Public water and health laboratories measure trace metals in acidified water. They buy by tender and compare stated limits, safety papers and ease of service. They need a benchtop inductively coupled plasma mass spectrometer with an autosampler that runs unattended overnight. This is a premium product: performance and uptime come before cost.

Technicians fill tubes at another bench and carry them over. They clean the cones weekly without stopping the vacuum pumps. Loss of mains or argon must not let air into the high vacuum. The room holds acid fumes.

The laboratory supplies a 40 m³/h backing pump with a KF25 connection, argon at 5 bar, cooling water and a 150 mm exhaust duct.

The maker builds instruments from sheet metal and machined parts. Its moulder runs plain two-part moulds without side slides, and its tumbler takes only small parts.

| Need | Target or limit |
|---|---|
| Volume | 400 sets a year |
| Bench space, connections included | 1,600 × 900 mm |
| Height with covers open, duct aside | 1,000 mm |
| Mass | 150 kg in all; autosampler 15 kg |
| Supply | 230 V single phase, 4,500 W |
| Cooling water | 5 L/min at 2 bar; must stand 4 bar |
| Elements | lithium to uranium |
| Mass-scale drift at uranium | 0.1 u over 10 K |
| Plasma power | at least 1,400 W at 27 MHz |
| Plasma position, set under power | 4 to 25 mm from cone; ±1.5 mm sideways and up |
| Sample mist | cooled to 2 °C |
| Load | 150 tubes of 17 mm, 18 of 30 mm, 4 bottles of 45 mm |
| Any tube to any other | 6 s |
| Probe payload | 50 g |
| Push on a hand, for powered travel over 5 mm | 150 N |
| Standards | IEC 61010-1; CISPR 11 class A |

**Design reasoning**

**What the laboratory's day asks for**

Three loads shape the instrument. A plasma of over 1 kW burns in open air beside a high vacuum. Ions as heavy as uranium must be sorted steadily. A light probe must visit about 170 tubes all night in acid air. Weekly cone cleaning adds a fourth: the vacuum must close behind the cones.

**Two units, and lids that open only halfway back**

The analyser and sampler are separate units, so one person can lift the sampler. In the analyser, a stainless bulkhead parts the plasma bay on the left from the vacuum system on the right. The generator and the 24 V supply stand below.

One lid over the full 620 mm depth would swing to about 1,200 mm above the bench. I therefore hinge two lids at mid depth, and they reach about 900 mm. The left one stops at 80°, because at the right one's 103° it would lean into the exhaust duct.

**From plasma to vacuum**

The sampling orifice is 1.0 mm. With the 40 m³/h pump I estimate 340 Pa behind it, which puts the Mach disc at 0.67 × 1.0 × √(101,325 / 340) = 11.6 mm. The skimmer tip stands at 7.5 mm, about two thirds of the way. The interface is nickel-plated copper with drilled water passages, since it faces the plasma.

Light must not follow the ions. The cell and mass filter lie 4 mm above the cones' axis. A straight ray on that axis meets solid metal at the omega lens, whose aperture is 5 mm.

**A gate that doesn't scrape its own seal**

A flat sliding gate would drag its O-ring across the beam bore. I use an 8° wedge instead. The ring is squeezed by 0.45 mm, so it touches the seat only over the last 0.45 / tan 8° = 3.2 mm.

A 32 mm argon cylinder shuts it with 804 mm² × 0.5 MPa = 400 N. I estimate that the wedge needs 190 N. Without current the valve falls to the shutting side. If argon fails, a 0.1 L reservoir behind a check valve still gives about 220 N. A separate valve closes the interface's pumping line, so the cones come off while the turbo pump runs.

**One block for the vacuum**

Separate welded chambers would need aligning with each other. One milled aluminium block, 440 × 170 × 120 mm, holds gate, cell and mass filter in three pockets over a split-flow turbo pump. Its lid is 14 mm thick. Across the 130 mm pocket the air bends it with 6 × (0.101 × 130² / 8) / 14² = 6.5 MPa, which is small.

**Reaching uranium**

Four 12 mm rods leave an inscribed radius of 5.2 mm. At 3 MHz and mass 260, each phase needs 0.706 m r² ω² / 4e = 4.6 kV. The rod screws' heads stay 2.4 mm from the earthed shroud.

The rods are ground stainless steel, seated at their backs in bought alumina rings. Per kelvin the radius changes by 17.2 × 7 − 12 × 17 = −84 nm, or 16 parts per million. That is 0.007 to 0.008 u at uranium.

**Moving the plasma without crushing a hand**

The torch, its matching network and the spray chamber ride together on three stacked ball-guide slides. Moving the torch alone would strain the quartz joints.

The cross and lift slides travel ±2 mm on screws of 1 mm lead, which hold themselves. Even a 10 kg load asks only 100 N of their rated 300 N.

The depth slide is different. It draws the cooler to within 7 mm of the left wall, outside the covers. A 1 mm screw could push there with hundreds of newtons. With 18 mm lead the motor's nominal 0.4 N m makes at most 2π × 0.4 / 0.018 = 140 N, and the screw gives way when pushed back.

The coil is water-cooled copper tube. Capacitors of 560 pF across the cable and 120 pF in series match it, and the generator must trim its frequency, which its specification doesn't ask for yet. RF current returns from the cone by a contact ring, the bulkhead, the bay floor and two finger strips.

A Peltier module cools the spray chamber's aluminium bed. An acetal jacket, still air and foam part the bed from the room.

**Racks and a straight-line robot**

A carousel for this load needs at least 150 × 20² + 18 × 33² = 79,600 mm², a disc 320 mm across that must be carried whole. Four lift-out racks suit people who fill tubes elsewhere. Three hold 60 tubes each and one holds 21. Five bottles stand behind them.

The probe travels 423 × 278 × 160 mm. Motor, screw and shafts of the X axis stay in the rear housing. The 25 mm arm has 2 mm walls; 2 N at 300 mm bends it about 0.03 mm. Its key slot also lets it twist, by about 50 × 300 / (26,000 × 180) = 0.003 radians, or 0.6 mm at the lowered probe's tip.

A lift motor on the arm would add 275 g over the acid. I put it in the housing, and on the housing's back a rotor of 29 mm radius pushes a cable through a sleeve. Full travel takes 160 / 29 = 5.5 radians, under one turn. The motor gives 0.4 / 0.029 = 14 N at most, against 0.5 N for the payload.

X and Y use screws of 12 mm lead at 1,000 rpm, which gives 200 mm/s. X has a 0.6 N m motor, two 10 mm shafts and ball bushings. A 1.7 kg carriage reaching speed in 0.1 s needs 3.4 N, plus about 10 N for rotor and screw, of its rated 60 N, of which the current cap that protects a hand leaves about 0.4 × 60 = 24 N. No axis has an encoder; each finds an optical home flag.

**Making 400 sets**

- Cabinet and sampler shells are laser-cut and bent, 2 mm for chassis and 1.5 mm for skins. Screws go into tapped sheet. The largest panels can't be tumbled, so their blanks are brushed before bending.
- Lids are moulded ABS with 3.5 mm walls. With no side slides, every notch must open with the mould, so its upright shut-off edges lean 3°. The finger cups would be undercuts, so they are separate and glued in.
- Rack decks are moulded polypropylene, each pulled straight. The tray is vacuum formed.
- Most vacuum, stage and sample-pump parts are milled or turned.
- The turbo and rinse pumps, generator, glassware, cones, detector, ball guides and flow controllers are bought.

**Hoses, leads and service**

The cooler's two hoses and two leads share one 20 mm sleeve that follows the stage. The sampler carriage's leads run in a rolling loop. Rubber lines the cable slots in the chassis.

Assembly starts with the base, supplies, bulkhead and deck. The vacuum chamber is filled on the bench and lowered in, and the turbo pump is bolted on from below. Stage and torch box enter from the left, then walls, panels and lids close the cabinet. For service, the torch box cover, connecting tube, gas lines and two clamp thumbscrews come off, then the torch draws back and lifts out. The lens stack comes out without unplugging a wire.

**Check against the brief**

- Volume: the processes suit 400 sets. Cost: not costed.
- Bench space: met, about 1,450 × 750 mm with leads. Open height: met, about 900 mm.
- Mass: met, 125.5 kg, with the sampler about 10.5 kg.
- Supply: met; 14 A for the generator, 3 A for the rest of the analyser and about 0.4 A for the sampler's adapter make 4,000 W.
- Water flow: not shown, and doubtful with the nipples' 3.6 mm bore. Two at 5 L/min and four at 4 L/min lose about 2 × 0.34 + 4 × 0.21 = 1.5 bar of the 2 bar supplied. That leaves only 0.5 bar for generator, hoses and passages, so the nipples should be wider. Flow and 4 bar are then to be tested.
- Lithium to uranium: the insulation is laid out for mass 260; the driver's voltage, the transmission and the detection limits for tenders are to be tested.
- Drift: the rods' share is under 0.08 u over 10 K by calculation; with the drive voltage's own drift, which must stay within the other 0.02 u or 84 parts per million, it is to be tested.
- Plasma power: the generator gives 1,600 W; what reaches the plasma after losses in cable, capacitors and coil is to be tested.
- Plasma position: met, 3 to 28 mm and ±2 mm. Drawing back further enters the sampler's space, so it waits until the arm reports home.
- Mist at 2 °C: to be tested.
- Tube load: met in number, with 180, 21 and 5 places. The 17 mm tubes have only 0.2 mm of play one way, so their fit is to be tested; eleven rows would free them and still hold 165.
- Tube to tube: 1.3 + 2.1 + 1.3 = 4.7 s before ramps at rated speed; the current cap on X and Y costs pulling force at speed, so this is to be tested with it.
- Payload: with the slider it weighs 0.8 N, which friction in the sleeve's 430° of bends raises to about 0.8 × e^(0.2 × 7.5) = 3.6 N of the motor's rated 8 N. But up to 161 mm of the push cable runs free above the slider and could bow if the probe drags; to be tested.
- Push on a hand: not shown until measured. The depth slide's 140 N is only 7% under the limit, and motor torque can vary by more, so its current needs a cap too. The gate's 400 N act inside the chamber. By the same sum, without friction, Y could reach 209 N and X 314 N at their full 2 A; with friction I expect nearer 120 N and 180 N. Sense resistors on the sampler's motor board therefore cap X at 40%, or 0.8 A, and Y at 60%, or 1.2 A, which leaves about 0.4 × 314 = 126 N and 0.6 × 209 = 125 N. The analyser's motor board has no such cap, so the sampler's is marked as its own. Before release the measured push of X, Y and the depth slide must be under 150 N.
- Cone cleaning and power loss: provided for. Argon loss leaves only 220 N against 190 N, to be tested; if it falls short, the reservoir must grow.
- IEC 61010-1: to be tested. The front switch serves as the analyser's stop; there is no separate emergency stop, and the sampler's rocker is on its back. The risk assessment must settle whether that will do.
- CISPR 11: to be tested. The gap between torch box and cone, and the lid's side notch, stay open, and the ABS lids don't screen. If too much leaks, the gap needs a metal shield.
- Acid fumes: to be tested. The sampler's long slot is unsealed, so fumes reach its shafts and screw. That stays open: before release the slot needs a lip seal, or the housing a clean-air purge.
- Unattended night: to be tested. Without encoders a lost step goes unseen, so the software must recheck the home flags during the run.

design.py (build123d, millimetres) builds the pieces and their assembly, and ends with product, the parts list, where each made piece names the folder of its shop programs. Its other words: bodies: what moves as one, the first standing still; joins: how the copies of a body hold; joints: a tree, each at 0 in the pose drawn; stops: copies that meet at the end of a range; couples: gears, screws, belts and cables; cables: drawn only; order: each copy with the way it comes from, and how far; show: about six seconds of the product at work; beside: lies by the product; bends: pressed aside as the other moves; yearly: how many are made in a year; spec: the ratings, loads, sizes and flows of such a product; drives: what moves each axis; tools: tool points with their payload. Part 1 of 7:

FILE: design.py
"""Benchtop ICP mass spectrometer with its three-axis autosampler."""

import math
from collections import namedtuple
from functools import cache

from build123d import *


# ---------------------------------------------------------------- analyser cabinet
WIDTH, BACK = 730, 608
SPLIT, PROUD = 230, 12  # the left section, and how far it stands ahead of the right one
CHASSIS_T, SKIN_T = 2, 1.5
FLANGE, FLANGE_HOLE = 24, 13  # chassis flanges, and their screws from the outer face
SEAM = 0.5
FLOOR_Z, BASE_LIP = 8, 30
FRAME_Y = 19
FRAME_WINDOWS = [((34, 196), (64, 360)), ((264, 696), (64, 360))]
PANEL_LOW, PANEL_TOP, LID_LOW = 37, 436, 441
LEFT_TOP, RIGHT_TOP, COVER_DROP = 603, 583, 17
LID_BACK, COVER_Y = 297, 299.5
PLINTH_TOP, INTAKE, INTAKE_TOP = 35, (314, 640), 29
SWITCH_AT, SWITCH_SIZE = (260, 22), (27, 12)
LABEL_AT, LABEL_SIZE = (686, 19), (55, 11)
LAMP_AT, LAMP_SIZE = (707, 418), (24, 7)
GROMMET_HOLE = 10
PEG_X, PEG_Y = (40, 190, 290, 670), 11
BULKHEAD_X, DECK_Z, SHELF_Z, BAY_Z = 222, 397, 222, 400
SHELF_Y, BAY_BACK = (150, 450), 215
BEAM_LOW = 538  # lower edge of the two hinge beams
SIDE_SCREW_Z = (160, 210)
SPARE_SCREWS = [(50, 253), (216, SIDE_SCREW_Z[0])]  # in the left wall, for an accessory's bracket
BAY_EDGE, BULKHEAD_LIP = [(192, 558), (66, 535)], 12
FEET = [(x, y) for x in (50, 680) for y in (90, 560)]
SERVICE_Y, SERVICE_Z = (399, 580), (260, 525)
GAS_PORTS = [(422, 559), (468, 559), (518, 559)]
DUCT_AT, COLLAR_D, COLLAR_H, DUCT_D = (102, 410), 150, 60, 160
DUCT_PATH = [(0, 0, 0), (0, 0, 90), (11, 0, 180), (-3, 0, 270), (-4, 0, 355)]
HOOD_X, HOOD_Y, HOOD_Z, HOOD_MOUTH = (24, 206), (228, 492), (514, 562), 85  # it draws the exhaust from beside the cone to the collar
HOOD_LIP, COLLAR_L = 16, LEFT_TOP + COLLAR_H - HOOD_Z[1]  # the collar reaches down to the hood

# ---------------------------------------------------------------- lids
LID_WALL, LID_DRAFT, LID_CORNER, LID_EDGE = 3.5, 0.6, 5, 4
CROWN_R, CROWN_ANGLE, CROWN_FLAT = 810, 17, 4
LID_RIM = 22  # what is left of the two skirts that face each other
LID_FILLET, LID_KNEE = LID_WALL / 2, 2  # inside corners
LID_WEB_W, LID_WEB_T = 3, 3  # a web inside the outer skirt's rear edge: its width at the foot and its thickness at the top
SHUT_OFF = 3  # the lean of edges at which the halves of a mould meet
TUBE_NOTCH_Y, TUBE_NOTCH_Z = 146, 486
WINDOW_X, WINDOW_LOW, WINDOW_T, WINDOW_LEDGE, WINDOW_SWEEP = (151, 218), 453, 1.5, 6, 15
FINGER_X, FINGER_R, FINGER_DEPTH, FINGER_WALL = (112, 481), 27, 14, 2
HINGE_X, HINGE_Y, HINGE_R, HINGE_W = ((48, 182), (330, 630)), 295, 3.5, 36
HINGE_HOLES, HINGE_REACH, BOSS_H, LID_OPEN = (-11, 11), 22, 6, (80, 103)
LINER_X, LINER_Y, LINER_Z, LINER_APRON = (60, 220), (-4, 215), (446, 561), 150  # the left lid's metal liner, between the plasma and the plastics
LINER_SCREWS, LINER_SIGHT = [(x, y) for x in (70, 140) for y in (20, 100)], (198, 474)

# ---------------------------------------------------------------- ion path, measured from the tip of the sampling cone
CONE_X, BEAM_Y, BEAM_Z = 208, 168, 462
OMEGA_SHIFT = 4  # cell and quadrupole lie this much above the cones
SAMPLER_ORIFICE, SKIMMER_ORIFICE, SKIMMER_TIP = 1.0, 0.4, 7.5  # two thirds of the way to the Mach disc
CONE_D, CONE_FLANGE = 66.9, (8, 11)  # the rim centres the cone in the core of the ring's thread
GASKET_T, GASKET_FITTED = 0.5, 0.42
RING_THREAD, RING_HOLES = 68, 24
NOSE_D, INTERFACE_FACE, INTERFACE_BLOCK, INTERFACE_SIDE = 90, 2, (17, 50), 100
EXPANSION_D, SKIMMER_SEAT, SKIMMER_FLANGE, SKIMMER_THREAD = 54, 21, (38, 44), 18
WATER_S, WATER_OFFSET, INTERFACE_BOLT, CUT_OUT_AT = 30, 32, 41, (10, 33)
PUMP_HOSE, PUMP_NIPPLE, PUMP_OUT_S, PUMP_SEAT = 32, (25, 22), 32, 8  # hose of 25 bore, and its nipples
PUMP_PLENUM, PUMP_THROAT, THROAT_S = (24, 20), (20, 17), 29  # the throat stays ahead of the skimmer base's seat
SKIMMER_BOLT, SKIMMER_ANGLES = 22.5, (90, 205, 335)  # uneven, so that the base fits one way only
LENS_D, LENS_T, LENS_GAP, LENS_BORE, LENS_RIM = 22, 1.5, 4, 39, 17
LENS_POST_R, LENS_POSTS, LENS_SPIGOT = 14.25, (35, 145), (4, 1.4)  # two posts carry and clock the open stack
SPACER_D, SPACER_BORE = 6, 2.6
LENS_TAB_R, LENS_TABS, CONTACT_D = 16.5, (-45, -135, -75, -105), 1.5  # each lens has a tab for its spring contact
LENS_PITCH = LENS_T + LENS_GAP
LENS_END = SKIMMER_FLANGE[1] + 4 * LENS_PITCH + LENS_GAP

# ---------------------------------------------------------------- vacuum chamber, from the middle of its lower left edge
CHAMBER = (440, 170, 120)
CHAMBER_FLOOR, CHAMBER_LID_T, POCKET_W, POCKET_R = 30, 14, 130, 11
POCKETS = [(14, 54), (66, 172), (180, 420)]  # lenses, cell, mass filter
ION_Z = BEAM_Z - DECK_Z + OMEGA_SHIFT
PUMP_PORTS = [(119, 56), (270, 90)]  # place and bore
LID_BOLTS = [(x, y) for x in (30, 125, 220, 315, 410) for y in (-79, 79)]
TURBO_X, TURBO_W, TURBO_D, TURBO_DROP = (70, 330), 152, 120, 76
FEEDTHROUGH_X, RF_PORT_X, LENS_PORT_X = (105, 385), (252, 296), 27  # cell and detector; the quadrupole's two phases; the lenses
GAUGE_X, HELIUM_X, PORT_Z, LENS_ROOM = 210, 145, 88, 54
LID_CORD, LID_GROOVE, LID_LAND = 2.5, (3.4, 1.9), 1.7
# The gate is a wedge: its ring touches the slanted seat only over the last 3.2 mm, and never rubs across the bore.
SEAT_X, SEAT_END, WEDGE, GATE_GAP, GATE_BORE = 44, -28, 8, 0.15, 34
GATE_BACK, GATE_W, GATE_STROKE, GATE_ROD_X, GATE_RING = 29, 49, 37, 37, 38
GUIDE_FOOT, GUIDE_RECESS, CONTACT_END = 13, 6, 28  # of the gate's guide
ROD_RING = 18  # seals the cylinder's flange on the chamber
BEAM_TUBE, OMEGA_TUBE_L, OMEGA_SPIGOT, OMEGA_BORE = (14, 12), 12, 8, 5  # biased tubes line the beam's way on both sides of the gate
FOCUS_X, FOCUS_POST_X, FOCUS_FOOT, FOCUS_BOLT = (46.5, 77.5), (68.5, 76.5), (44, 10), 17
CAN_D, CAN_BORE = 50, 46  # cell and quadrupole shroud
CELL_X, CELL_L, CELL_END_T, CELL_GROMMET = 80, 86, 10, 7
CELL_LIP, CELL_APERTURE, CELL_LENS_D, CELL_LINER = 1.5, 3.5, 40, 5
OCTOPOLE_D, OCTOPOLE_R = 2, 4.5
QUAD_X, SHROUD_L, QUAD_L, QUAD_D, QUAD_R = 182, 178, 170, 12, 11.2
QUAD_RING_T, QUAD_RINGS = 14, (30, 148)
ENTRANCE_D, ENTRANCE_NECK, ENTRANCE_BORE = 14, 8, 4  # the quadrupole's entrance lens
ROD_BACK = QUAD_R + QUAD_D / 2
RING_WEB = 1.7  # under the rods' screws, which carry 4.6 kV of RF and 0.8 kV of DC at mass 260 and stay 2.4 from the shroud
CRADLE_X, CRADLE_T, CRADLE_W, CRADLE_BOLT = (88, 156, 200, 340), 12, 76, 31.5
DEFLECTOR_X, DEFLECTOR_SIDE, DEFLECTOR_H = 384, 36, 14
DEFLECTOR_RODS = [(-9, -7), (-7, 8), (8, 9)]

# ---------------------------------------------------------------- torch stage
STAGE_X, STAGE_Y, CROSS_Y, UPRIGHT_Y, LIFT_Z = 150, 330, 345, 318, 347
TABLE_T, TABLE_HALF, CROSS_T, LIFT_T = 8, 40, 20, 12
GUIDE_H, RAIL_W, RAIL_H, RAIL_HOLES = 16, 42, 9.5, 23  # miniature ball guide MGW15H
BLOCK_SIZE, BLOCK_HOLES, RAIL_PITCH, RAIL_START = (74, 60), (35, 45), 40, 42
SCREW_SIDE, SCREW_H = -64, 24  # the lead screw from the guide
DEPTH_RANGE, ALIGN_RANGE = (-55, 7), (-2, 2)  # the coil stands 10 from the cone
# The depth slide draws the cooler toward the left wall, where a hand can be. Its steep screw can't push with more than 140 N, and gives way when pushed back.
Slide = namedtuple("Slide", "rail nut motor screw sensor stop range lead")
SLIDES = {
    "depth": Slide((-110, 60), 0, -90, 110, -92, -17, DEPTH_RANGE, 18),
    "cross": Slide((-55, 55), 0, -48, 64, -38, 0, ALIGN_RANGE, 1),
    "lift": Slide((-55, 55), 30, -13, 64, -38, 0, ALIGN_RANGE, 1),
}
STOP_SIDE, STOP_PIN, TABLE_EDGE = 35.5, (8, 30), 48  # the line of sensor, flag and stop pin; each slide homes away from the cone
HOME_OVERRUN = 0.5  # from where a flag's edge comes over its sensor's spot to the stop pin
BLOCK_THREAD, TABLE_GRIP = 4.2, 4.5  # depth of the guide block's M4 holes
MOUNT_T, MOUNT_FOOT, MOUNT_SIDE, NUT_LUG = 8, 18, 44, 10
PLATFORM_Z, PLATFORM_X, PLATFORM_Y = 406.5, (84, 212), (122, 346)
BOX_X, BOX_Y, BOX_TOP, BOX_LIP = (86, 201.5), (118, 222), 508, 14
BOX_Z = PLATFORM_Z + TABLE_T
TORCH_X, TORCH_D, INJECTOR, STAND_X = (70, 200), 20, 2.5, (133, 157)
AUXILIARY_ARM, PLASMA_ARM = 47, 58  # from the torch's inlet
STAND_W, CLAMP_H, STAND_PINS = 42, 20, [(-7, -8), (7, 8)]
PIP_D, PIP_DEPTH, SHIELD_T, SHIELD_L, SHIELD_TAB, SHIELD_SLIT = 4, 6, 0.25, 16, (6, 37), 2
COIL_X, COIL_R, COIL_PITCH, COIL_TURNS = 184, 13.5, 5, 2.5
COIL_TUBE, COIL_WALL, COIL_LEG = 3, 0.5, 72
MATCH_X, MATCH_LIP, COAX_AT, COAX_HOLES = (114, 212), 10, (162, 486), 18.3  # its socket has the flange of type N
MATCH_WAYS, BOX_WAY = [(130, 488), (190, 476), (192, 446)], 14  # gas lines and leads, then the coil's two hoses
COIL_WINDOW, CREEP_GROOVE = ((166, 203.5), (439, 493)), (21, 13, 3)  # 19 of creepage from the coil's hot end
STRIP_X, STRIP_Y, STRIP_L, STRIP_T, STRIP_HOLES = 175, (150, 194), 46, 0.3, 34  # they carry the RF back from the bay's floor
SLIDE_BAR_AT, SLIDE_BAR, SLIDE_BAR_X = (236, 446), (20, 12), (-44, 108)

# ---------------------------------------------------------------- spray chamber, from its outlet
COOLER_X, COOLER_TILT, COOLER_W, COOLER_Y = -78, 40, 68, (-18, 107)
COOLER_LOW, COOLER_HIGH, SINK_T, SINK_X = -38, 36, 12, (-28, 64)
SINK_TOP = COOLER_LOW - 0.5
SINK_SLOT = (24, 8, 1)  # the sink's screws sit in shallow slots
JACKET_WALL, JACKET_FLOOR, JACKET_AIR, FOAM_T = 3, 6, 4, 8  # still air and foam part the cold block from the room and the sink
COOLER_BOLTS, LEAD_WAY, JACKET_CORNER = (23, (5, 88)), (5, 4), 6.5
SPRAY_D, OUTLET_D, END_CAP_D, END_CAP_L, NEBULIZER_D = 36, 10, 42, 32, 6
BED_D, PAD_PRESS = 38, 0.3  # soft pads of 1.3 lie between the quartz and its bed
CAP_RINGS, CAP_SOCKET, CAP_PLENUM, THERMISTOR_AT = (7, 27), 14, (30, 3), (12, -20)
MAKE_UP_AT = (12, 0)
PELTIER, PELTIER_Y = (40, 4), 50
JOINT_X, DILUTION_X = -32, -15

# ---------------------------------------------------------------- sample pump, from the left wall
PUMP_AT, PUMP_SIDE, PUMP_CORNER, PUMP_L = (72, 368), 74, 22, 46
PUMP_PLATE_T, PUMP_HEAD = 5, (51, 80)
PUMP_LEAD, LEAD_CHANNEL, LEAD_HOLE = (29, 225), 12.5, 9  # the motor's leads leave its flank, and pass down a channel and through the wall
PUMP_BOLTS = (28, 65)  # beside the middle of each flat
ROLLERS, ROLLER_D, ROLLER_R, SQUEEZE = 10, 8, 16, 1.3  # the tube's two walls are 1.7, so it lifts the latch's washer off its shoulder and takes the spring's force
CHANNELS, CHANNEL_W = (57.5, 65.5, 73.5), 7.8
SHOE_PIVOT, SHOE_OPEN, LATCH_PIVOT, TUBE_BARS = (-27, -30), 96, (36, 2), [(31, 14), (-31, 14)]
LATCH_NECK, LATCH_SPRING = 18, 9

# ---------------------------------------------------------------- autosampler
HOUSING_AT, HOUSING = (-641, 262, 61), (534, 110, 196)
SLOT_X, SLOT_H = (-612, -133), 29
PAN_X, PAN_Y, PAN_Z, PAN_LIP = (-602, -122), (-68, 372), 14, 15
TRAY_X, TRAY_Y, TRAY_TOP, TRAY_T, TRAY_RIM, TRAY_DRAFT = (-604, -120), (-70, 261), 42, 2, 6.5, 3
TRAY_Z = PAN_Z + CHASSIS_T
RACK_PAD, STANDARDS_PAD, PAD_H = (103, 231), (13, 40), 5  # raised out of the tray between the legs of each rack
RISER_X, RISER, RISER_Y = (-582, -160), (30, 45, 4), (263, 366)
RACK, RACK_X, RACK_PITCH, RACK_Y = (112, 240), -525, 112.5, 63
TIER_T, TIER_BAR, TIER_Z = 3, 2.2, (90, 60, 30)
GRID, RACK_PLATE_W, RACK_POSTS = (105, 234), 72, (-105, -70, 70, 105)
RACK_EAR = (14, 2.5)  # at both upper corners of each end plate
BOTTLE_X, BOTTLE_PITCH, BOTTLE_Y, BOTTLE_D, BOTTLE_TOP = -503, 82, 217, 45, 124
STANDARDS_X, STANDARDS_W, STANDARDS_TOP = (-552, -136), 66, 82
RINSE_X, RINSE_FRONT, RINSE_Z, DRAIN_AT = (-606, -556), 218, (44, 176), (-586, 246)
ARM_X, ARM_Z, ARM_D, ARM_WALL, ARM_TIP, ARM_CAP = -590, 201, 25, 2, -56, (28, 12)
ARM_FLUTE = (3.2, 0.7)  # one along each side
X_TRAVEL, Y_TRAVEL, Z_RANGE = 423, 278, (-6, 154)
LEAD = 12  # both lead screws of the sampler
END_PLATE_X, END_PLATE_T, END_PLATE_Y, END_PLATE_TOP = (-635, -136), 8, 275, 252
SHAFT_Y, SHAFT_Z, SHAFT_D, X_SCREW_Z = 292, (125, 236), 10, 160
X_MOTOR_AT, PULLEY_D, BELT_X = (340, 96), 18.6, (-119.5, -113.5)  # GT2, 30 teeth, 80 between centres
CARRIAGE_Y, CARRIAGE_W, CARRIAGE_DEPTH, ARM_SOCKET, MOTOR_WALL = 268, 60, 62, 27, 5
BUSHING, BUSHING_SEAT, KEEPER_OFFSET = (19, 55), 19.01, 12.7  # LM10LUU in an H7 bore, between a shoulder and a washer
FACE_PLATE_X, LED_AT = (-32, 50), (40, 9)
X_FLAG_Y, Z_SENSOR_AT, Z_LUG_TOP = 290, (-34, 15.5), 20
X_STOP_AT, X_STOP_L, X_OVERRUN = (288, 187), 16, 0.3  # a set screw, with threadlocker, stops the carriage past home before its flag meets the sensor
GUIDE_AT, GUIDE_D, GUIDE_WALL, GUIDE_Z = (-565, 246), 10, 2, (190, 426)
PROBE_AT, PROBE_D, PROBE_Z, PUSH_CABLE_AT = (-2, -15), 3, (181, 412), (2.5, -9)  # from the guide
SLIDER_Z, SLIDER_H, SLIDER_Y, GUIDE_CAP_Z, GUIDE_CAP_D = 375, 34, (-23, 9), (416, 430), 21
PROBE_BUSH, FERRULE_L = 6, 7  # the probe's guide; the thread that holds each end of the cable's sleeve
Z_ROTOR_AT, Z_ROTOR_R, RINSE_PUMP_AT = (-349, 135), 29, (-560, 115)
WASH_AT, BEAKER_AT = (-76, 12), (-58, 135)

# ---------------------------------------------------------------- standard faces
Nema = namedtuple("Nema", "side length holes pilot shaft reach")
NEMA17, NEMA23 = Nema(42, 38, 31, 22, 5, 20), Nema(56.4, 41, 47.14, 38.1, 8, 24)
NEMA23_FLANGE, NEMA23_HOLE = 5, 5.1  # plain holes
BEARING, BEARING_SEAT = (8, 16, 5), 15.985  # 688 in an N7 seat
PITCH = {2.5: 0.45, 3: 0.5, 4: 0.7, 5: 0.8, 6: 1.0, 8: 1.25}
CLEARANCE = {2.5: 2.9, 3: 3.4, 4: 4.5, 5: 5.5, 6: 6.6}
LEAD_IN = 0.5

# ---------------------------------------------------------------- supplies and boards
BOARDS = {"Motor board": (130, 84), "Control board": (160, 100), "Lens board": (160, 100)}
BOARD_SOCKETS = {  # two rows of upright sockets along the long edges
    "Motor board": (("supply", "serial", "sensor 1", "sensor 2", "sensor 3", "link"), ("motor 1", "motor 2", "motor 3", "motor 4")),
    "Control board": (("supply", "cooler", "valve", "interlock", "lamp", "gauges", "counter"), ("fans", "gas", "generator", "turbo", "network", "bus")),
    "Lens board": (("supply", "detector", "bus"), ("lenses", "cell")),
}
SOCKET_EDGE, SOCKET_END, SOCKET_H = 8, 22, 7
BOARD_T, BOARD_HOLE, STANDOFF = 1.6, 5, 8
GENERATOR_AT, GENERATOR = (112, 330), (170, 320, 150)
SUPPLY_AT, SUPPLY = (600, 470), (120, 190, 64)
QUAD_DRIVER_AT, QUAD_DRIVER = (590, 400), (190, 110, 100)
FUSES_AT, FUSES, CONTACTOR_AT, CONTACTOR = (480, 470), (60, 90, 40), (480, 350), (60, 60, 70)
MULTIPLIER_SUPPLY_AT, MULTIPLIER_SUPPLY, AMPLIFIER_AT, AMPLIFIER = (706, 400), (30, 90, 60), (385, 40), (60, 40, 25)
INTERFACE_VALVE_AT, BACKING_VALVE_AT, VALVE_AXIS, VALVE_PORT, VALVE_HOLES = (400, 160), (440, 340), 40, 48, 54
FANS, FAN, FAN_HOLES = [(400, 250), (560, 250)], (120, 38), 105
MAINS_AT, BREAKER_AT, LAN_AT, REMOTE_AT, FORELINE_AT = (680, 90), (680, 150), (420, 470), (370, 470), (290, 330)
GAS_BAR_AT, GAS_BAR, MFC_PITCH = (42, 515), (60, 166, 24), 28
WATER_BAR_AT, WATER_BAR = (150, 110), (90, 30, 56)
SELECTOR_AT, SELECTOR, RESERVOIR_AT, RESERVOIR = (96, 505), (22, 30, 48), (275, 560), (50, 72)


# ================================================================ sketches and features
ADD, CUT, KEEP = Mode.ADD, Mode.SUBTRACT, Mode.INTERSECT
WAY = {"+x": (1, 0, 0), "-x": (-1, 0, 0), "+y": (0, 1, 0), "-y": (0, -1, 0), "+z": (0, 0, 1), "-z": (0, 0, -1)}
CENTRE = [(0, 0)]


def about(middle, size):
    return middle - size / 2, middle + size / 2


def polar(r, degrees):
    return r * math.cos(math.radians(degrees)), r * math.sin(math.radians(degrees))


def ring_of(r, count, start=0):
    return [polar(r, start + 360 * k / count) for k in range(count)]


def grid(us, vs):
    return [(u, v) for u in us for v in vs]


def row(middle, pitch, count):
    return [middle + pitch * (k - (count - 1) / 2) for k in range(count)]


def square(pitch, at=(0, 0)):
    return grid(about(at[0], pitch), about(at[1], pitch))


def across(axis, at):
    """The sketch plane square to an axis: (y, z) across x, (x, z) across y, (x, y) across z."""
    return {"x": Plane.YZ.offset(at), "y": Plane.XZ.offset(-at), "z": Plane.XY.offset(at)}[axis]


def pointing(way, at, point):
    """A place on the plane across an axis, with its z along the way given."""
    return Plane(across(way[1], at).from_local_coords(point), z_dir=WAY[way]).location


def rects(points, width, height, r=0, angle=0):
    with BuildSketch(mode=Mode.PRIVATE) as sketch, Locations(*points):
        RectangleRounded(width, height, r, rotation=angle) if r else Rectangle(width, height, rotation=angle)
    return sketch.sketch


def rect(u, v, r=0):
    return rects([(sum(u) / 2, sum(v) / 2)], u[1] - u[0], v[1] - v[0], r)


def discs(points, d, bore=0):
    with BuildSketch(mode=Mode.PRIVATE) as sketch, Locations(*points):
        Circle(d / 2)
        if bore:
            Circle(bore / 2, mode=CUT)
    return sketch.sketch


def slots(points, length, width, angle=0):
    with BuildSketch(mode=Mode.PRIVATE) as sketch, Locations(*points):
        SlotOverall(length, width, rotation=angle)
    return sketch.sketch


def outline(corners):
    """A polygon; a third number rounds that corner."""
    with BuildSketch(mode=Mode.PRIVATE) as sketch:
        Polygon(*[c[:2] for c in corners], align=None)
        for u, v, r in (c for c in corners if len(c) > 2):
            fillet(sketch.vertices().sort_by_distance((u, v, 0))[0], r)
    return sketch.sketch


def pad(axis, span, sketch, mode=ADD):
    extrude(across(axis, span[0]) * sketch, span[1] - span[0], dir=WAY["+" + axis], clean=mode != CUT, mode=mode)


def pocket(axis, span, sketch):
    pad(axis, span, sketch, CUT)


def block(x, y, z, mode=ADD):
    pad("z", z, rect(x, y), mode)


def spun(profile):
    return Solid.revolve((Plane.XZ * outline(profile)).face(), 360, Axis.Z)


def turned(profile, places=(Location(),), mode=ADD):
    """A half section of (r, z) corners, revolved about the z of each place."""
    solid = spun(profile)
    add([place * solid for place in places], mode=mode)


def bush(d, bore, z0, z1, edge=0.3):
    """The half section of a bar or tube with broken outer edges."""
    return [(bore / 2, z0), (d / 2 - edge, z0), (d / 2, z0 + edge), (d / 2, z1 - edge), (d / 2 - edge, z1), (bore / 2, z1)]


def seat(way, at, points, d, depth):
    """Reamed or bored holes with a lead-in, entered from the side named."""
    profile = [(0, 0), (d / 2 + LEAD_IN, 0), (d / 2, -LEAD_IN), (d / 2, -depth), (0, -depth)]
    turned(profile, [pointing(way, at, p) for p in points], CUT)


def folded(corners, t, flanges):
    """A sheet from z = 0 to t with its outer corners given counter-clockwise, and square flanges bent at a radius of t.

    A flange is (edge, height) or (edge, height, from, to), measured outside; a negative height folds it down."""
    points, bend = [Vector(*c) for c in corners], 2 * t
    count = len(points)
    ways = [(points[(k + 1) % count] - points[k]).normalized() for k in range(count)]
    inward = [Vector(-w.Y, w.X) for w in ways]
    inset = [bend * any(f[0] == k for f in flanges) for k in range(count)]
    flat = []
    for k in range(count):
        a, b = inward[k - 1], inward[k]
        turn = a.X * b.Y - a.Y * b.X
        flat.append(points[k] + Vector(inset[k - 1] * b.Y - inset[k] * a.Y, inset[k] * a.X - inset[k - 1] * b.X) / turn)
    pad("z", (0, t), outline([(p.X, p.Y) for p in flat]))
    for edge, height, *span in flanges:
        way, start, end = ways[edge], flat[edge], flat[(edge + 1) % count]
        ear = t - 0.2 if abs(way.X) > 0.5 else bend
        ears = [0, 0] if span else [ear * bool(inset[edge - 1]), ear * bool(inset[(edge + 1) % count])]
        if span:
            along = Vector(abs(way.X), abs(way.Y))
            start, end = (start + along * (s - start.dot(along)) for s in sorted(span, reverse=way.dot(along) < 0))
        up = math.copysign(1, height)
        plane = Plane(start + Vector(0, 0, t * (up < 0)), x_dir=-inward[edge], z_dir=-way * up)
        plane = plane if plane.y_dir.Z * up > 0 else Plane(plane.origin, x_dir=-inward[edge], z_dir=way * up)
        with BuildSketch(mode=Mode.PRIVATE) as knee:
            with Locations((0, bend)):
                Circle(bend)
                Circle(t, mode=CUT)
            Rectangle(bend, bend, align=Align.MIN, mode=KEEP)
        extrude(plane * knee.sketch, (end - start).length, dir=way)
        extrude(Pos(-way * ears[0]) * (plane * rect((t, bend), (bend, abs(height)))), (end - start).length + sum(ears), dir=way)


def box_corners(u, v):
    """Edges 0 to 3 are the lower, right, upper and left one."""
    return [(u[0], v[0]), (u[1], v[0]), (u[1], v[1]), (u[0], v[1])]


# ================================================================ places and fastenings
AT = {}  # piece: the place of each copy
FASTENINGS = {}
Fastening = namedtuple("Fastening", "copies places d length through into grip thick sink")
SCREW_NAMES = {"ISO4762": "Cap screw", "ISO7380": "Button screw", "ISO4026": "Set screw"}


def put_at(piece, *places):
    AT.setdefault(piece, []).extend(places)
    return [f"{piece}-{k + 1}" for k in range(len(AT[piece]) - len(places), len(AT[piece]))]


def copy_of(name):
    return name if name.rpartition("-")[2].isdigit() else name + "-1"


def place_of(name):
    piece, _, number = copy_of(name).rpartition("-")
    return AT[piece][int(number) - 1]


def fasten(name, screw, way, at, points, through, into, grip, thick=0, sink=0, frame=Location()):
    """Screws whose heads seat on the plane at, facing the way given.

    grip: from there to the tapped piece; thick: its thickness, if it is tapped through; sink: the counterbore's depth."""
    standard, _, size = screw.rpartition(" ")
    d, length = map(float, size[1:].split("x"))
    places = [frame * pointing(way, at, p) for p in points]
    copies = put_at(f"{SCREW_NAMES.get(standard, standard)} {size}", *places)
    FASTENINGS[name] = Fastening(copies, places, d, length, [copy_of(n) for n in through], copy_of(into), grip, thick, sink)


def thread_end(f):
    return f.grip + f.thick if f.thick else f.length + 2 * PITCH[f.d]


def holes_of(piece):
    """Each screw that enters the piece: its fastening, its place in the piece, and whether the piece is tapped for it."""
    found = {}
    for f in FASTENINGS.values():
        for name in (n for n in [*f.through, f.into] if n.rpartition("-")[0] == piece):
            for place in f.places:
                local = place_of(name).inverse() * place
                found.setdefault(tuple(round(v, 1) + 0 for v in local.position), (f, local, name == f.into))
    return list(found.values())


def screw_holes(piece):
    """Clearance holes, counterbores and tapped holes for all screws of the piece."""
    tools = []
    for f, place, tapped in holes_of(piece):
        r, pitch, end = f.d / 2, PITCH[f.d], thread_end(f)
        if tapped:
            pilot = [] if f.thick else [(r - pitch / 2, -end), (r - pitch / 2, -end - 2 * pitch)]
            side = [(r, -f.grip), (r, -end), *pilot]
        else:
            free = CLEARANCE[f.d] / 2
            sunk = [(0.75 * f.d + 1, f.sink), (0.75 * f.d + 1, 0)] if f.sink else []
            side = [*sunk, (free, 0), (free, -f.grip - 0.5)]
        tools.append(place * spun([(0, side[0][1]), *side, (0, side[-1][1])]))
    add(tools, clean=False, mode=CUT)


def thread(d, pitch, start, end, male=False):
    return {"male": male, "d": d, "pitch": pitch, "from": [round(v, 3) for v in start], "to": [round(v, 3) for v in end]}


def threads_of(piece):
    ends = lambda f, place: ((place * Pos(0, 0, -depth)).position for depth in (f.grip, thread_end(f)))
    return [thread(f.d, PITCH[f.d], *ends(f, place)) for f, place, tapped in holes_of(piece) if tapped] + THREADS.get(piece, [])


# ================================================================ analyser cabinet
INNER_X = (SKIN_T, WIDTH - SKIN_T)
INNER_Y = (FRAME_Y + CHASSIS_T, BACK - CHASSIS_T)
ABOVE_BASE = FLOOR_Z + BASE_LIP + 4
BULKHEAD_RIGHT = BULKHEAD_X + CHASSIS_T
CHAMBER_X = CONE_X + INTERFACE_BLOCK[1]
BULKHEAD_WAYS = [(480, 110), (500, 470), (400, 300)]  # holes for cables and hoses
HOSE_WAY, HOSE_HOLE = (520, 110), 40  # for the cooler's hoses
PUMP_LEAD_WAY = (PUMP_AT[0] - polar(*PUMP_LEAD)[0], PUMP_AT[1] + polar(*PUMP_LEAD)[1])
SHELF_WAY, EARTH_AT = (150, 520), (690, 530)
BONDS = {"Base": [(90, 540), (700, 470)], "Rear panel": [(640, 60)], "Left wall": [(560, 64)], "Right wall": [(550, 70)]}  # flush studs that earth the painted panels
DECK_WAYS = [(290, 420), (485, 545), (690, 520)]
BULKHEAD_SLOT, SHELF_SLOT, DECK_SLOT, DECK_HOLE = (90, 44), (110, 70), (150, 60), 40  # each is lined with rubber


def make_base():
    with BuildPart() as base:
        front = [(0, BASE_LIP, 8, INTAKE[0] - 4), (0, BASE_LIP, INTAKE[1] + 4, WIDTH - 8)]
        folded(box_corners(INNER_X, INNER_Y), CHASSIS_T, [*front, (1, BASE_LIP, 28, 599), (2, BASE_LIP, 8, WIDTH - 8), (3, BASE_LIP, 28, 599)])
        pocket("y", (INNER_Y[0], INNER_Y[0] + CHASSIS_T), discs([(SWITCH_AT[0], SWITCH_AT[1] - FLOOR_Z)], 10))
        pocket("z", (0, CHASSIS_T), discs(BONDS["Base"], 4))
        screw_holes("Base")
    return base.part


def make_front_frame():
    top = PANEL_TOP - SKIN_T
    with BuildPart() as frame:
        sides = [(edge, -FLANGE, ABOVE_BASE, top - 8) for edge in (1, 3)]
        folded(box_corners(INNER_X, (FLOOR_Z, top)), CHASSIS_T, [*sides, (2, -FLANGE, 8, WIDTH - 8)])
        for x, z in FRAME_WINDOWS:
            pocket("z", (0, CHASSIS_T), rect(x, z, 10))
        pocket("z", (0, CHASSIS_T), slots(grid(row(sum(INTAKE) / 2, 64, 5), (17, 25)), 56, 4))
        pocket("z", (0, CHASSIS_T), discs([SWITCH_AT, LAMP_AT], GROMMET_HOLE))
        screw_holes("Front frame")
    return frame.part


def side_wall(top, ledge):
    corners = [(FRAME_Y, FLOOR_Z), (BACK, FLOOR_Z), (BACK, top), (COVER_Y, top), (COVER_Y, PANEL_TOP), (FRAME_Y, PANEL_TOP)]
    folded(corners, SKIN_T, [(4, ledge, FRAME_Y + FLANGE + 2, LID_BACK - 1)])


def make_left_wall():
    with BuildPart() as wall:
        side_wall(LEFT_TOP - COVER_DROP, 20)
        pocket("z", (0, SKIN_T), rect((SERVICE_Y[0] + 16, SERVICE_Y[1] - 16), (SERVICE_Z[0] + 16, SERVICE_Z[1] - 16), 8))
        pocket("z", (0, SKIN_T), discs(GAS_PORTS, 8.2))
        pocket("z", (0, SKIN_T), discs([PUMP_LEAD_WAY], LEAD_HOLE))
        pocket("z", (0, SKIN_T), discs([HOSE_WAY], HOSE_HOLE))
        pocket("z", (0, SKIN_T), discs(BONDS["Left wall"], 4))
        screw_holes("Left wall")
    return wall.part


def make_right_wall():
    with BuildPart() as wall:
        side_wall(RIGHT_TOP - COVER_DROP, -20)
        pocket("z", (0, SKIN_T), discs(BONDS["Right wall"], 4))
        screw_holes("Right wall")
    return wall.part


def make_service_cover():
    with BuildPart() as cover:
        pad("z", (0, 1), rect(SERVICE_Y, SERVICE_Z, 3))
        screw_holes("Service cover")
    return cover.part


def make_rear_panel():
    left, right, step = LEFT_TOP - SKIN_T, RIGHT_TOP - SKIN_T, SPLIT - SKIN_T
    corners = [(SKIN_T, FLOOR_Z), (INNER_X[1], FLOOR_Z), (INNER_X[1], right), (step, right), (step, left), (SKIN_T, left)]
    with BuildPart() as panel:
        folded(corners, CHASSIS_T, [(1, FLANGE, ABOVE_BASE, right - 8), (2, FLANGE, step + 4, WIDTH - 8), (4, FLANGE, 8, step - 10), (5, FLANGE, ABOVE_BASE, left - 8)])
        for x, z in FANS:
            for offset in row(0, 9, 12)[6:]:
                pocket("z", (0, CHASSIS_T), slots(grid([x], about(z, 2 * offset)), 2 * round(math.sqrt(56**2 - offset**2)), 5))
        pocket("z", (0, CHASSIS_T), discs([MAINS_AT], 25))
        pocket("z", (0, CHASSIS_T), discs([FORELINE_AT], 42))
        pocket("z", (0, CHASSIS_T), rects([BREAKER_AT], 38, 44, 1))
        pocket("z", (0, CHASSIS_T), rects([LAN_AT], 17, 15, 1))
        pocket("z", (0, CHASSIS_T), rects([REMOTE_AT], 18, 11, 2))
        pocket("z", (0, CHASSIS_T), discs(grid([WATER_BAR_AT[0]], about(WATER_BAR_AT[1], 28)), 20))
        pocket("z", (0, CHASSIS_T), discs([ARGON_AT], 24))
        pocket("z", (0, CHASSIS_T), discs([HELIUM_AT], 8.2))
        pocket("z", (0, CHASSIS_T), discs(BONDS["Rear panel"], 4))
        screw_holes("Rear panel")
    return panel.part


def make_bulkhead():
    """Three lips follow the lids' skirts round the torch bay's front and top."""
    floor, top, front = FLOOR_Z + CHASSIS_T, RIGHT_TOP - 8, FRAME_Y + FLANGE + 3
    corners = [(INNER_Y[0], floor), (INNER_Y[1], floor), (INNER_Y[1], top), (215, top), *BAY_EDGE, (front, 496), (front, 428), (INNER_Y[0], 428)]
    lips = []
    for edge, ends in ((4, (12, 3)), (5, (3, 2)), (6, (2, 16))):
        upper, lower = Vector(corners[edge]), Vector(corners[edge + 1])
        along = (upper - lower).normalized()
        lips.append((edge, BULKHEAD_LIP, lower.dot(along) + ends[1], upper.dot(along) - ends[0]))
    with BuildPart() as bulkhead:
        folded(corners, CHASSIS_T, [(0, FLANGE, 30, 597), (1, FLANGE, ABOVE_BASE, 366), (8, FLANGE, ABOVE_BASE, 366), *lips])
        pocket("z", (0, CHASSIS_T), discs([(BEAM_Y, BEAM_Z)], NOSE_D + 2))
        pocket("z", (0, CHASSIS_T), slots(BULKHEAD_WAYS, *BULKHEAD_SLOT))
        screw_holes("Bulkhead")
    return bulkhead.part


def make_deck():
    with BuildPart() as deck:
        flanges = [(0, -FLANGE, 252, 700), (1, -FLANGE, 48, 580), (2, -FLANGE, 252, 700), (3, -FLANGE, 48, 580)]
        folded(box_corners((BULKHEAD_RIGHT, INNER_X[1]), INNER_Y), CHASSIS_T, flanges)
        pocket("z", (0, CHASSIS_T), rect((CHAMBER_X + TURBO_X[0] - 2, CHAMBER_X + TURBO_X[1] + 2), about(BEAM_Y, TURBO_W + 4), 4))
        pocket("z", (0, CHASSIS_T), slots(DECK_WAYS[:1], *DECK_SLOT, 90))
        pocket("z", (0, CHASSIS_T), discs(DECK_WAYS[1:], DECK_HOLE))
        pocket("z", (0, CHASSIS_T), discs(standoffs_in("Deck"), 4.2))
        screw_holes("Deck")
    return deck.part


def make_shelf():
    with BuildPart() as shelf:
        folded(box_corners((SKIN_T, BULKHEAD_X), (SHELF_Y[0], 598)), CHASSIS_T, [(0, -FLANGE, 10, 214), (1, -FLANGE, 158, 578), (3, -FLANGE, 158, 578)])
        pocket("z", (0, CHASSIS_T), slots([SHELF_WAY], *SHELF_SLOT, 90))
        screw_holes("Shelf")
    return shelf.part


def make_bay_floor():
    with BuildPart() as floor:
        folded(box_corners((6, BULKHEAD_X), (INNER_Y[0], BAY_BACK)), CHASSIS_T, [(0, -FLANGE, 30, 190), (1, -FLANGE, 50, BAY_BACK)])
        vents = [(x + 5 * (k % 2), y) for k, y in enumerate(row(78, 8.5, 9)) for x in row(118, 10, 17)]
        pocket("z", (0, CHASSIS_T), discs(vents, 6.5))
        screw_holes("Bay floor")
    return floor.part


def hinge_beam(name, x, top, notch=None):
    """The notch lets the exhaust hood through, which hangs on the flange above it."""
    step = [(notch[0], BEAM_LOW), (notch[0], HOOD_Z[1]), (notch[1], HOOD_Z[1]), (notch[1], BEAM_LOW)] if notch else []
    first, *rest = box_corners(x, (BEAM_LOW, top - SKIN_T))
    with BuildPart() as beam:
        ends = [(len(step) + edge, -FLANGE, BEAM_LOW, RIGHT_TOP - 9) for edge in (1, 3)]
        hanger = [(2, -FLANGE, notch[0] + 8, notch[1] - 8)] if notch else []
        folded([first, *step, *rest], CHASSIS_T, [*ends, *hanger, (len(step) + 2, -FLANGE, x[0] + 7, x[1] - 7)])
        screw_holes(name)
    return beam.part


def make_left_hinge_beam():
    return hinge_beam("Left hinge beam", (SKIN_T, BULKHEAD_X), LEFT_TOP, (HOOD_X[0] - 2, HOOD_X[1] + 2))


def make_right_hinge_beam():
    return hinge_beam("Right hinge beam", (BULKHEAD_RIGHT, INNER_X[1]), RIGHT_TOP)


def make_left_top_cover():
    with BuildPart() as cover:
        folded(box_corners((0, SPLIT), (0, BACK - COVER_Y)), SKIN_T, [(1, RIGHT_TOP - LEFT_TOP + SEAM), (3, SEAM - COVER_DROP)])
        pocket("z", (0, SKIN_T), discs([(DUCT_AT[0], DUCT_AT[1] - COVER_Y)], COLLAR_D + 0.4))
        screw_holes("Left top cover")
    return cover.part


def make_right_top_cover():
    with BuildPart() as cover:
        folded(box_corners((SEAM, WIDTH - SPLIT), (0, BACK - COVER_Y)), SKIN_T, [(1, SEAM - COVER_DROP)])
        screw_holes("Right top cover")
    return cover.part


def make_exhaust_collar():
    with BuildPart() as collar:
        pad("z", (0, COLLAR_L), discs(CENTRE, COLLAR_D, COLLAR_D - 2 * SKIN_T))
    return collar.part


HOOD_TAP = (sum(HOOD_X) / 2, sum(HOOD_Z) / 2)  # for the exhaust switch, in the rear wall


def make_exhaust_hood():
    """Its mouth is the right part of its front, 60 behind the plasma."""
    wall = HOOD_Z[0] + SKIN_T - HOOD_Z[1]
    with BuildPart() as hood:
        folded(box_corners(HOOD_X, HOOD_Y), SKIN_T, [(0, wall, HOOD_X[0] + 4, HOOD_MOUTH), (1, wall + SKIN_T), (2, wall, HOOD_X[0] + 4, HOOD_X[1] - 4), (3, wall + SKIN_T)])
        pocket("z", (0, SKIN_T), discs([DUCT_AT], COLLAR_D - 10))
        pocket("y", (HOOD_Y[1] - SKIN_T, HOOD_Y[1]), discs([(HOOD_TAP[0], HOOD_TAP[1] + SKIN_T - HOOD_Z[1])], 6.5))
        screw_holes("Exhaust hood")
    return hood.part


def make_hood_floor():
    with BuildPart() as floor:
        folded(box_corners((HOOD_X[0] - SKIN_T, HOOD_X[1] + SKIN_T), HOOD_Y), SKIN_T, [(1, HOOD_LIP), (3, HOOD_LIP)])
        screw_holes("Hood floor")
    return floor.part


def front_panel(name, x, face):
    depth = FRAME_Y - SEAM - face
    folded(box_corners(x, (0, PANEL_TOP - PANEL_LOW)), SKIN_T, [(0, -depth), (1, -depth), (2, face - FRAME_Y - FLANGE), (3, -depth)])
    left = place_of(name).position.X
    pocket("y", (0, SKIN_T), discs([(peg - left, face + SKIN_T - PEG_Y) for peg in PEG_X if x[0] < peg - left < x[1]], 6))
    screw_holes(name)


def make_left_front_panel():
    with BuildPart() as panel:
        front_panel("Left front panel", (0, SPLIT), -PROUD)
    return panel.part


def make_right_front_panel():
    with BuildPart() as panel:
        front_panel("Right front panel", (SEAM, WIDTH - SPLIT), 0)
        pocket("z", (0, SKIN_T), slots([(LAMP_AT[0] - SPLIT, LAMP_AT[1] - PANEL_LOW)], *LAMP_SIZE))
    return panel.part


def make_plinth():
    depth, low = FRAME_Y - SEAM, FLOOR_Z - SKIN_T
    with BuildPart() as plinth:
        under = [(0, -44, 3, INTAKE[0]), (0, -44, INTAKE[1], WIDTH - 3)]
        folded(box_corners((0, WIDTH), (low, PLINTH_TOP)), SKIN_T, [*under, (1, -depth), (2, -depth), (3, -depth)])
        pocket("z", (0, SKIN_T), rect(INTAKE, (0, INTAKE_TOP)))
        pocket("z", (0, SKIN_T), rects([SWITCH_AT], *SWITCH_SIZE))
        pocket("z", (0, SKIN_T), rects([LABEL_AT], *LABEL_SIZE, 1))
        screw_holes("Plinth")
    return plinth.part


def make_serial_plate():
    with BuildPart() as plate:
        pad("z", (0, 1), rects(CENTRE, LABEL_SIZE[0] + 10, LABEL_SIZE[1] + 6, 1))
    return plate.part

def make_left_lid_seal():
    width, side = SPLIT - 2, TUBE_NOTCH_Y + PROUD - 1
    with BuildPart() as seal:
        pad("z", (0, LID_LOW - PANEL_TOP), outline([(0, 0), (width, 0), (width, 10), (10, 10), (10, side), (0, side)]))
    return seal.part


def make_right_lid_seal():
    width, side = WIDTH - SPLIT - 2, LID_BACK - 3
    with BuildPart() as seal:
        pad("z", (0, LID_LOW - PANEL_TOP), outline([(0, 0), (width, 0), (width, side), (width - 10, side), (width - 10, 10), (0, 10)]))
    return seal.part


# ================================================================ lids, from their lower left front corner
Lid = namedtuple("Lid", "left front width depth height finger hinges")
LEFT_LID = Lid(0, -PROUD, SPLIT, LID_BACK + PROUD, LEFT_TOP - LID_LOW, FINGER_X[0], HINGE_X[0])
RIGHT_LID = Lid(SPLIT + 1, 0, WIDTH - SPLIT - 1, LID_BACK, RIGHT_TOP - LID_LOW, FINGER_X[1], HINGE_X[1])
LEAN, SHUT_LEAN = (math.tan(math.radians(angle)) for angle in (LID_DRAFT, SHUT_OFF))
RIM_LOW = RIGHT_TOP - LID_LOW - LID_RIM


def lid_centres(lid):
    """Of the front corner's arc and of the crown's."""
    drop = Vector(0, lid.height - CROWN_R) + Vector(*polar(CROWN_R - LID_CORNER, 90 + CROWN_ANGLE)) - Vector(*polar(CROWN_FLAT, CROWN_ANGLE))
    corner = Vector(drop.Y * LEAN + LID_CORNER / math.cos(math.radians(LID_DRAFT)), drop.Y)
    return corner, Vector(corner.X - drop.X, lid.height - CROWN_R)


def lid_section(lid, inset, low=0, sweep=None, least=0):
    """The side view, inset from the outer face: front, a corner no tighter than least, a short flat and the crown, which ends early after sweep degrees."""
    slope, (corner, crown) = 90 + CROWN_ANGLE, lid_centres(lid)
    r, half = max(LID_CORNER - inset, least), (180 - LID_DRAFT - slope) / 2
    corner += Vector(*polar((LID_CORNER - inset - r) / math.cos(math.radians(half)), slope + half))
    on_corner = lambda angle: corner + Vector(*polar(r, angle))
    on_crown = lambda angle: crown + Vector(*polar(CROWN_R - inset, angle))
    knee, last = on_corner(180 - LID_DRAFT), slope - (sweep or CROWN_ANGLE)
    foot = Vector(knee.X - (knee.Y - low) * LEAN, low)
    back = lid.depth + bool(inset)
    rest = [on_crown(last) - Vector(0, 12), (on_crown(last).X, low)] if sweep else [(back, lid.height - inset), (back, low)]
    with BuildSketch(mode=Mode.PRIVATE) as section:
        with BuildLine():
            Line(foot, knee)
            ThreePointArc(knee, on_corner(145), on_corner(slope))
            Line(on_corner(slope), on_crown(slope))
            ThreePointArc(on_crown(slope), on_crown((slope + last) / 2), on_crown(last))
            Polyline(on_crown(last), *rest[-2 + bool(sweep) :], foot)
        make_face()
    return section.sketch


def lid_body(lid, inset=0, shut=False):
    """The outer body, or with an inset the room in it, which is open at the rear unless shut."""
    low = -bool(inset)
    with BuildPart(mode=Mode.PRIVATE) as body:
        pad("x", (-1, lid.width + 1), lid_section(lid, inset, low, least=LID_KNEE))
        top = lid.height + 1
        sides = [(inset + low * LEAN, low), (lid.width - inset - low * LEAN, low), (lid.width - inset - top * LEAN, top), (inset + top * LEAN, top)]
        pad("y", (-1, lid.depth + 2), outline(sides), KEEP)
        if shut:
            split(bisect_by=Plane((0, lid.depth - LID_WEB_T, lid.height), z_dir=(0, 1, LEAN)), keep=Keep.BOTTOM)
        cheeks = body.faces().sort_by(Axis.X)
        rims = [cheeks[0], cheeks[-1], *body.faces().sort_by(Axis.Y)[-1:] * shut]
        fillet([e for f in rims for e in f.edges() if e.center().Z > 1 and (shut or e.center().Y < lid.depth - 1)], LID_FILLET if inset else LID_EDGE)
    return body.part


def lid_mouth(lid):
    """The rear opening, seen from the front: from the edge of the web to a line across the end of the short skirt."""
    under, web = lid.height - LID_WALL, LID_WALL + LID_WEB_W
    corners = [(web - SHUT_LEAN, -1), (web + under * SHUT_LEAN, under), (lid.width - LID_WALL - under * LEAN, under), (lid.width - LID_WALL / 2, RIM_LOW), (lid.width - LID_WALL / 2, -1)]
    return outline(corners[::-1] if lid is LEFT_LID else [(lid.width - x, z) for x, z in corners])


def lid_room(lid):
    with BuildPart(mode=Mode.PRIVATE) as room:
        add(lid_body(lid, LID_WALL))
        pad("y", (lid.depth - 3 * LID_WALL, lid.depth + 1), lid_mouth(lid), KEEP)
        add(lid_body(lid, LID_WALL, shut=True))
    return room.part


def hinge_bosses(lid):
    return [(x - lid.left + dx, HINGE_Y - HINGE_REACH - lid.front) for x in lid.hinges for dx in HINGE_HOLES]


def lid_notches(lid, reach=1):
    """What the core shuts off in the skirts, out to reach: the finger recess, the way of the interface, and the way of the connecting tube."""
    with BuildPart(mode=Mode.PRIVATE) as notches:
        front, knee, back = LID_RIM + 2 - lid.front, RIM_LOW - 30, lid.depth + reach
        way = outline([(front - (knee + 1) * SHUT_LEAN, -1), (back, -1), (back, RIM_LOW), (front + 168, RIM_LOW), (front, knee, 12)])
        pad("x", (lid.width - 8, lid.width + reach) if lid is LEFT_LID else (-reach, 8), way)
        pad("y", (-reach, LID_WALL + 2), discs([(lid.finger - lid.left, 0)], 2 * FINGER_R))
        if lid is LEFT_LID:
            y, z = TUBE_NOTCH_Y - lid.front, TUBE_NOTCH_Z - LID_LOW
            pad("x", (-reach, 12), outline([(y - (z + 1) * SHUT_LEAN, -1), (back, -1), (back, z), (y, z, 8)]))
    return notches.part


def window_sight():
    """The opening behind the window, seen from the front; its ledges widen toward the foot."""
    low, knee = WINDOW_LOW - LID_LOW + WINDOW_LEDGE, lid_centres(LEFT_LID)[0].Y + LID_CORNER
    left, right, top, lean = WINDOW_X[0] + WINDOW_LEDGE, WINDOW_X[1] - WINDOW_LEDGE, LEFT_LID.height + 2, (knee - low) * SHUT_LEAN
    return outline([(left + lean, low), (right - lean, low), (right, knee), (right, top), (left, top), (left, knee)])


def lid_openings(lid):
    """What the cavity forms: the notches for the hinges, and the window with its rebate."""
    with BuildPart(mode=Mode.PRIVATE) as openings:
        for x in lid.hinges:
            y, half = HINGE_Y - lid.front - HINGE_R - 4, HINGE_W / 2 + 1
            extrude(Plane.XY.offset(lid.height - LID_WALL - 1) * rect(about(x - lid.left, 2 * half), (y, lid.depth + 4)), LID_WALL + 2, taper=-3)
        if lid is LEFT_LID:
            low = WINDOW_LOW - LID_LOW
            rebate = rect((WINDOW_X[0] - 0.2, WINDOW_X[1] + 0.2), (low - 0.2, lid.height + 2))
            for front, depth, sweep in ((rebate, WINDOW_T, WINDOW_SWEEP + 0.02), (window_sight(), LID_WALL + 0.5, WINDOW_SWEEP - 3)):
                skin = lid_section(lid, depth, 0, sweep)
                with BuildPart(mode=Mode.PRIVATE) as band:
                    pad("y", (-2, skin.bounding_box().max.X), front)
                    pocket("x", (0, lid.width), skin)
                add(band.part)
    return openings.part


def lid_bosses(lid):
    under = lid.height - LID_WALL
    with BuildPart(mode=Mode.PRIVATE) as bosses:
        profile = [(2.5, -BOSS_H), (4.8, -BOSS_H), (5, 1), (0, 1), (0, 0.5), (2.5, 0.5)]  # for a heat-set insert M4
        turned(profile, [Pos(x, y, under) for x, y in hinge_bosses(lid)])
        if lid is LEFT_LID:
            crown, foot = lid_centres(lid)[1], LINER_Z[1] - LID_LOW
            for x, y in LINER_SCREWS:
                top = crown.Y + math.sqrt((CROWN_R - LID_WALL / 2) ** 2 - (y - lid.front - crown.X) ** 2) - foot
                turned([(2.5, 0), (4.3, 0), (4.7, top), (0, top), (0, top - 2.5), (2.2, top - 2.5), (2.5, 6.5)], [Pos(x, y - lid.front, foot)])
    return bosses.part


def lid_shell(lid):
    with BuildPart() as shell:
        add(lid_body(lid))
        add(lid_room(lid), mode=CUT)
        add(lid_notches(lid), mode=CUT)
        add(lid_openings(lid), mode=CUT)
        add(lid_bosses(lid))
    return shell.part


def make_left_lid():
    return lid_shell(LEFT_LID)


def make_right_lid():
    return lid_shell(RIGHT_LID)


def make_lid_liner():
    """It takes the plasma's heat and light; a field of small holes behind the window shows whether it burns."""
    low, top = LINER_Z
    with BuildPart() as liner:
        folded(box_corners(LINER_X, LINER_Y), SKIN_T, [(0, low - top, LINER_APRON, LINER_X[1])])
        pocket("y", (LINER_Y[0], LINER_Y[0] + SKIN_T), discs(grid(row(LINER_SIGHT[0], 5, 4), row(LINER_SIGHT[1] + SKIN_T - top, 5, 4)), 2))
        screw_holes("Lid liner")
    return liner.part


def make_window():
    low = WINDOW_LOW - LID_LOW
    with BuildPart() as window:
        pad("x", (0, WINDOW_X[1] - WINDOW_X[0]), lid_section(LEFT_LID, 0, low, WINDOW_SWEEP))
        pocket("x", (0, WINDOW_X[1] - WINDOW_X[0]), lid_section(LEFT_LID, WINDOW_T, low - 1, WINDOW_SWEEP + 0.1))
    return window.part


def make_finger_cup():
    r, wall, depth = FINGER_R, FINGER_WALL, FINGER_DEPTH
    lean = depth * SHUT_LEAN
    with BuildPart() as cup:
        turned([(r, 0), (r + 8, 0), (r + 8, wall), (r + wall, wall, wall / 2), (r + wall - lean, depth + wall, 3), (0, depth + wall), (0, depth), (r - lean, depth, 1)])
        block((-50, 50), (0, 50), (0, 50), KEEP)
    return cup.part


# ================================================================ autosampler
S_LEFT, S_FRONT, S_LOW = HOUSING_AT
S_RIGHT, S_BACK, S_TOP = (a + b for a, b in zip(HOUSING_AT, HOUSING))
S_FLOOR, S_WALL = S_LOW + CHASSIS_T, S_BACK - CHASSIS_T
JACK_AT, SENSOR_WAY, SERIAL_AT, ROCKER_AT = (-290, 100), (-298, 168), [(-245, 100), (-245, 125)], (-245, 152)
GUARD_T = 11
BELT_SPAN = (X_MOTOR_AT[0] - SHAFT_Y, X_MOTOR_AT[1] - X_SCREW_Z)
BELT_ANGLE = math.degrees(math.atan2(BELT_SPAN[1], BELT_SPAN[0]))
CLIP_R, CLIP_X, CLIP_Z = 4.5, (-345, ARM_X + 8), 134  # the two ends of the loop of the carriage's leads
UPPER_CLIP_AT = (10, 60, -29)  # under the carriage; it holds the Y motor's lead above the Z motor
KEEPERS = [(SHAFT_Y, SHAFT_Z[0] + KEEPER_OFFSET), (SHAFT_Y - KEEPER_OFFSET, SHAFT_Z[1])]
RACK_PLACES = [RACK_X + RACK_PITCH * k for k in range(4)]
GUIDE_OFFSET = GUIDE_AT[0] - ARM_X
Y_BLOCK = ((-22, 38), (-20, 12), (-16, 19))
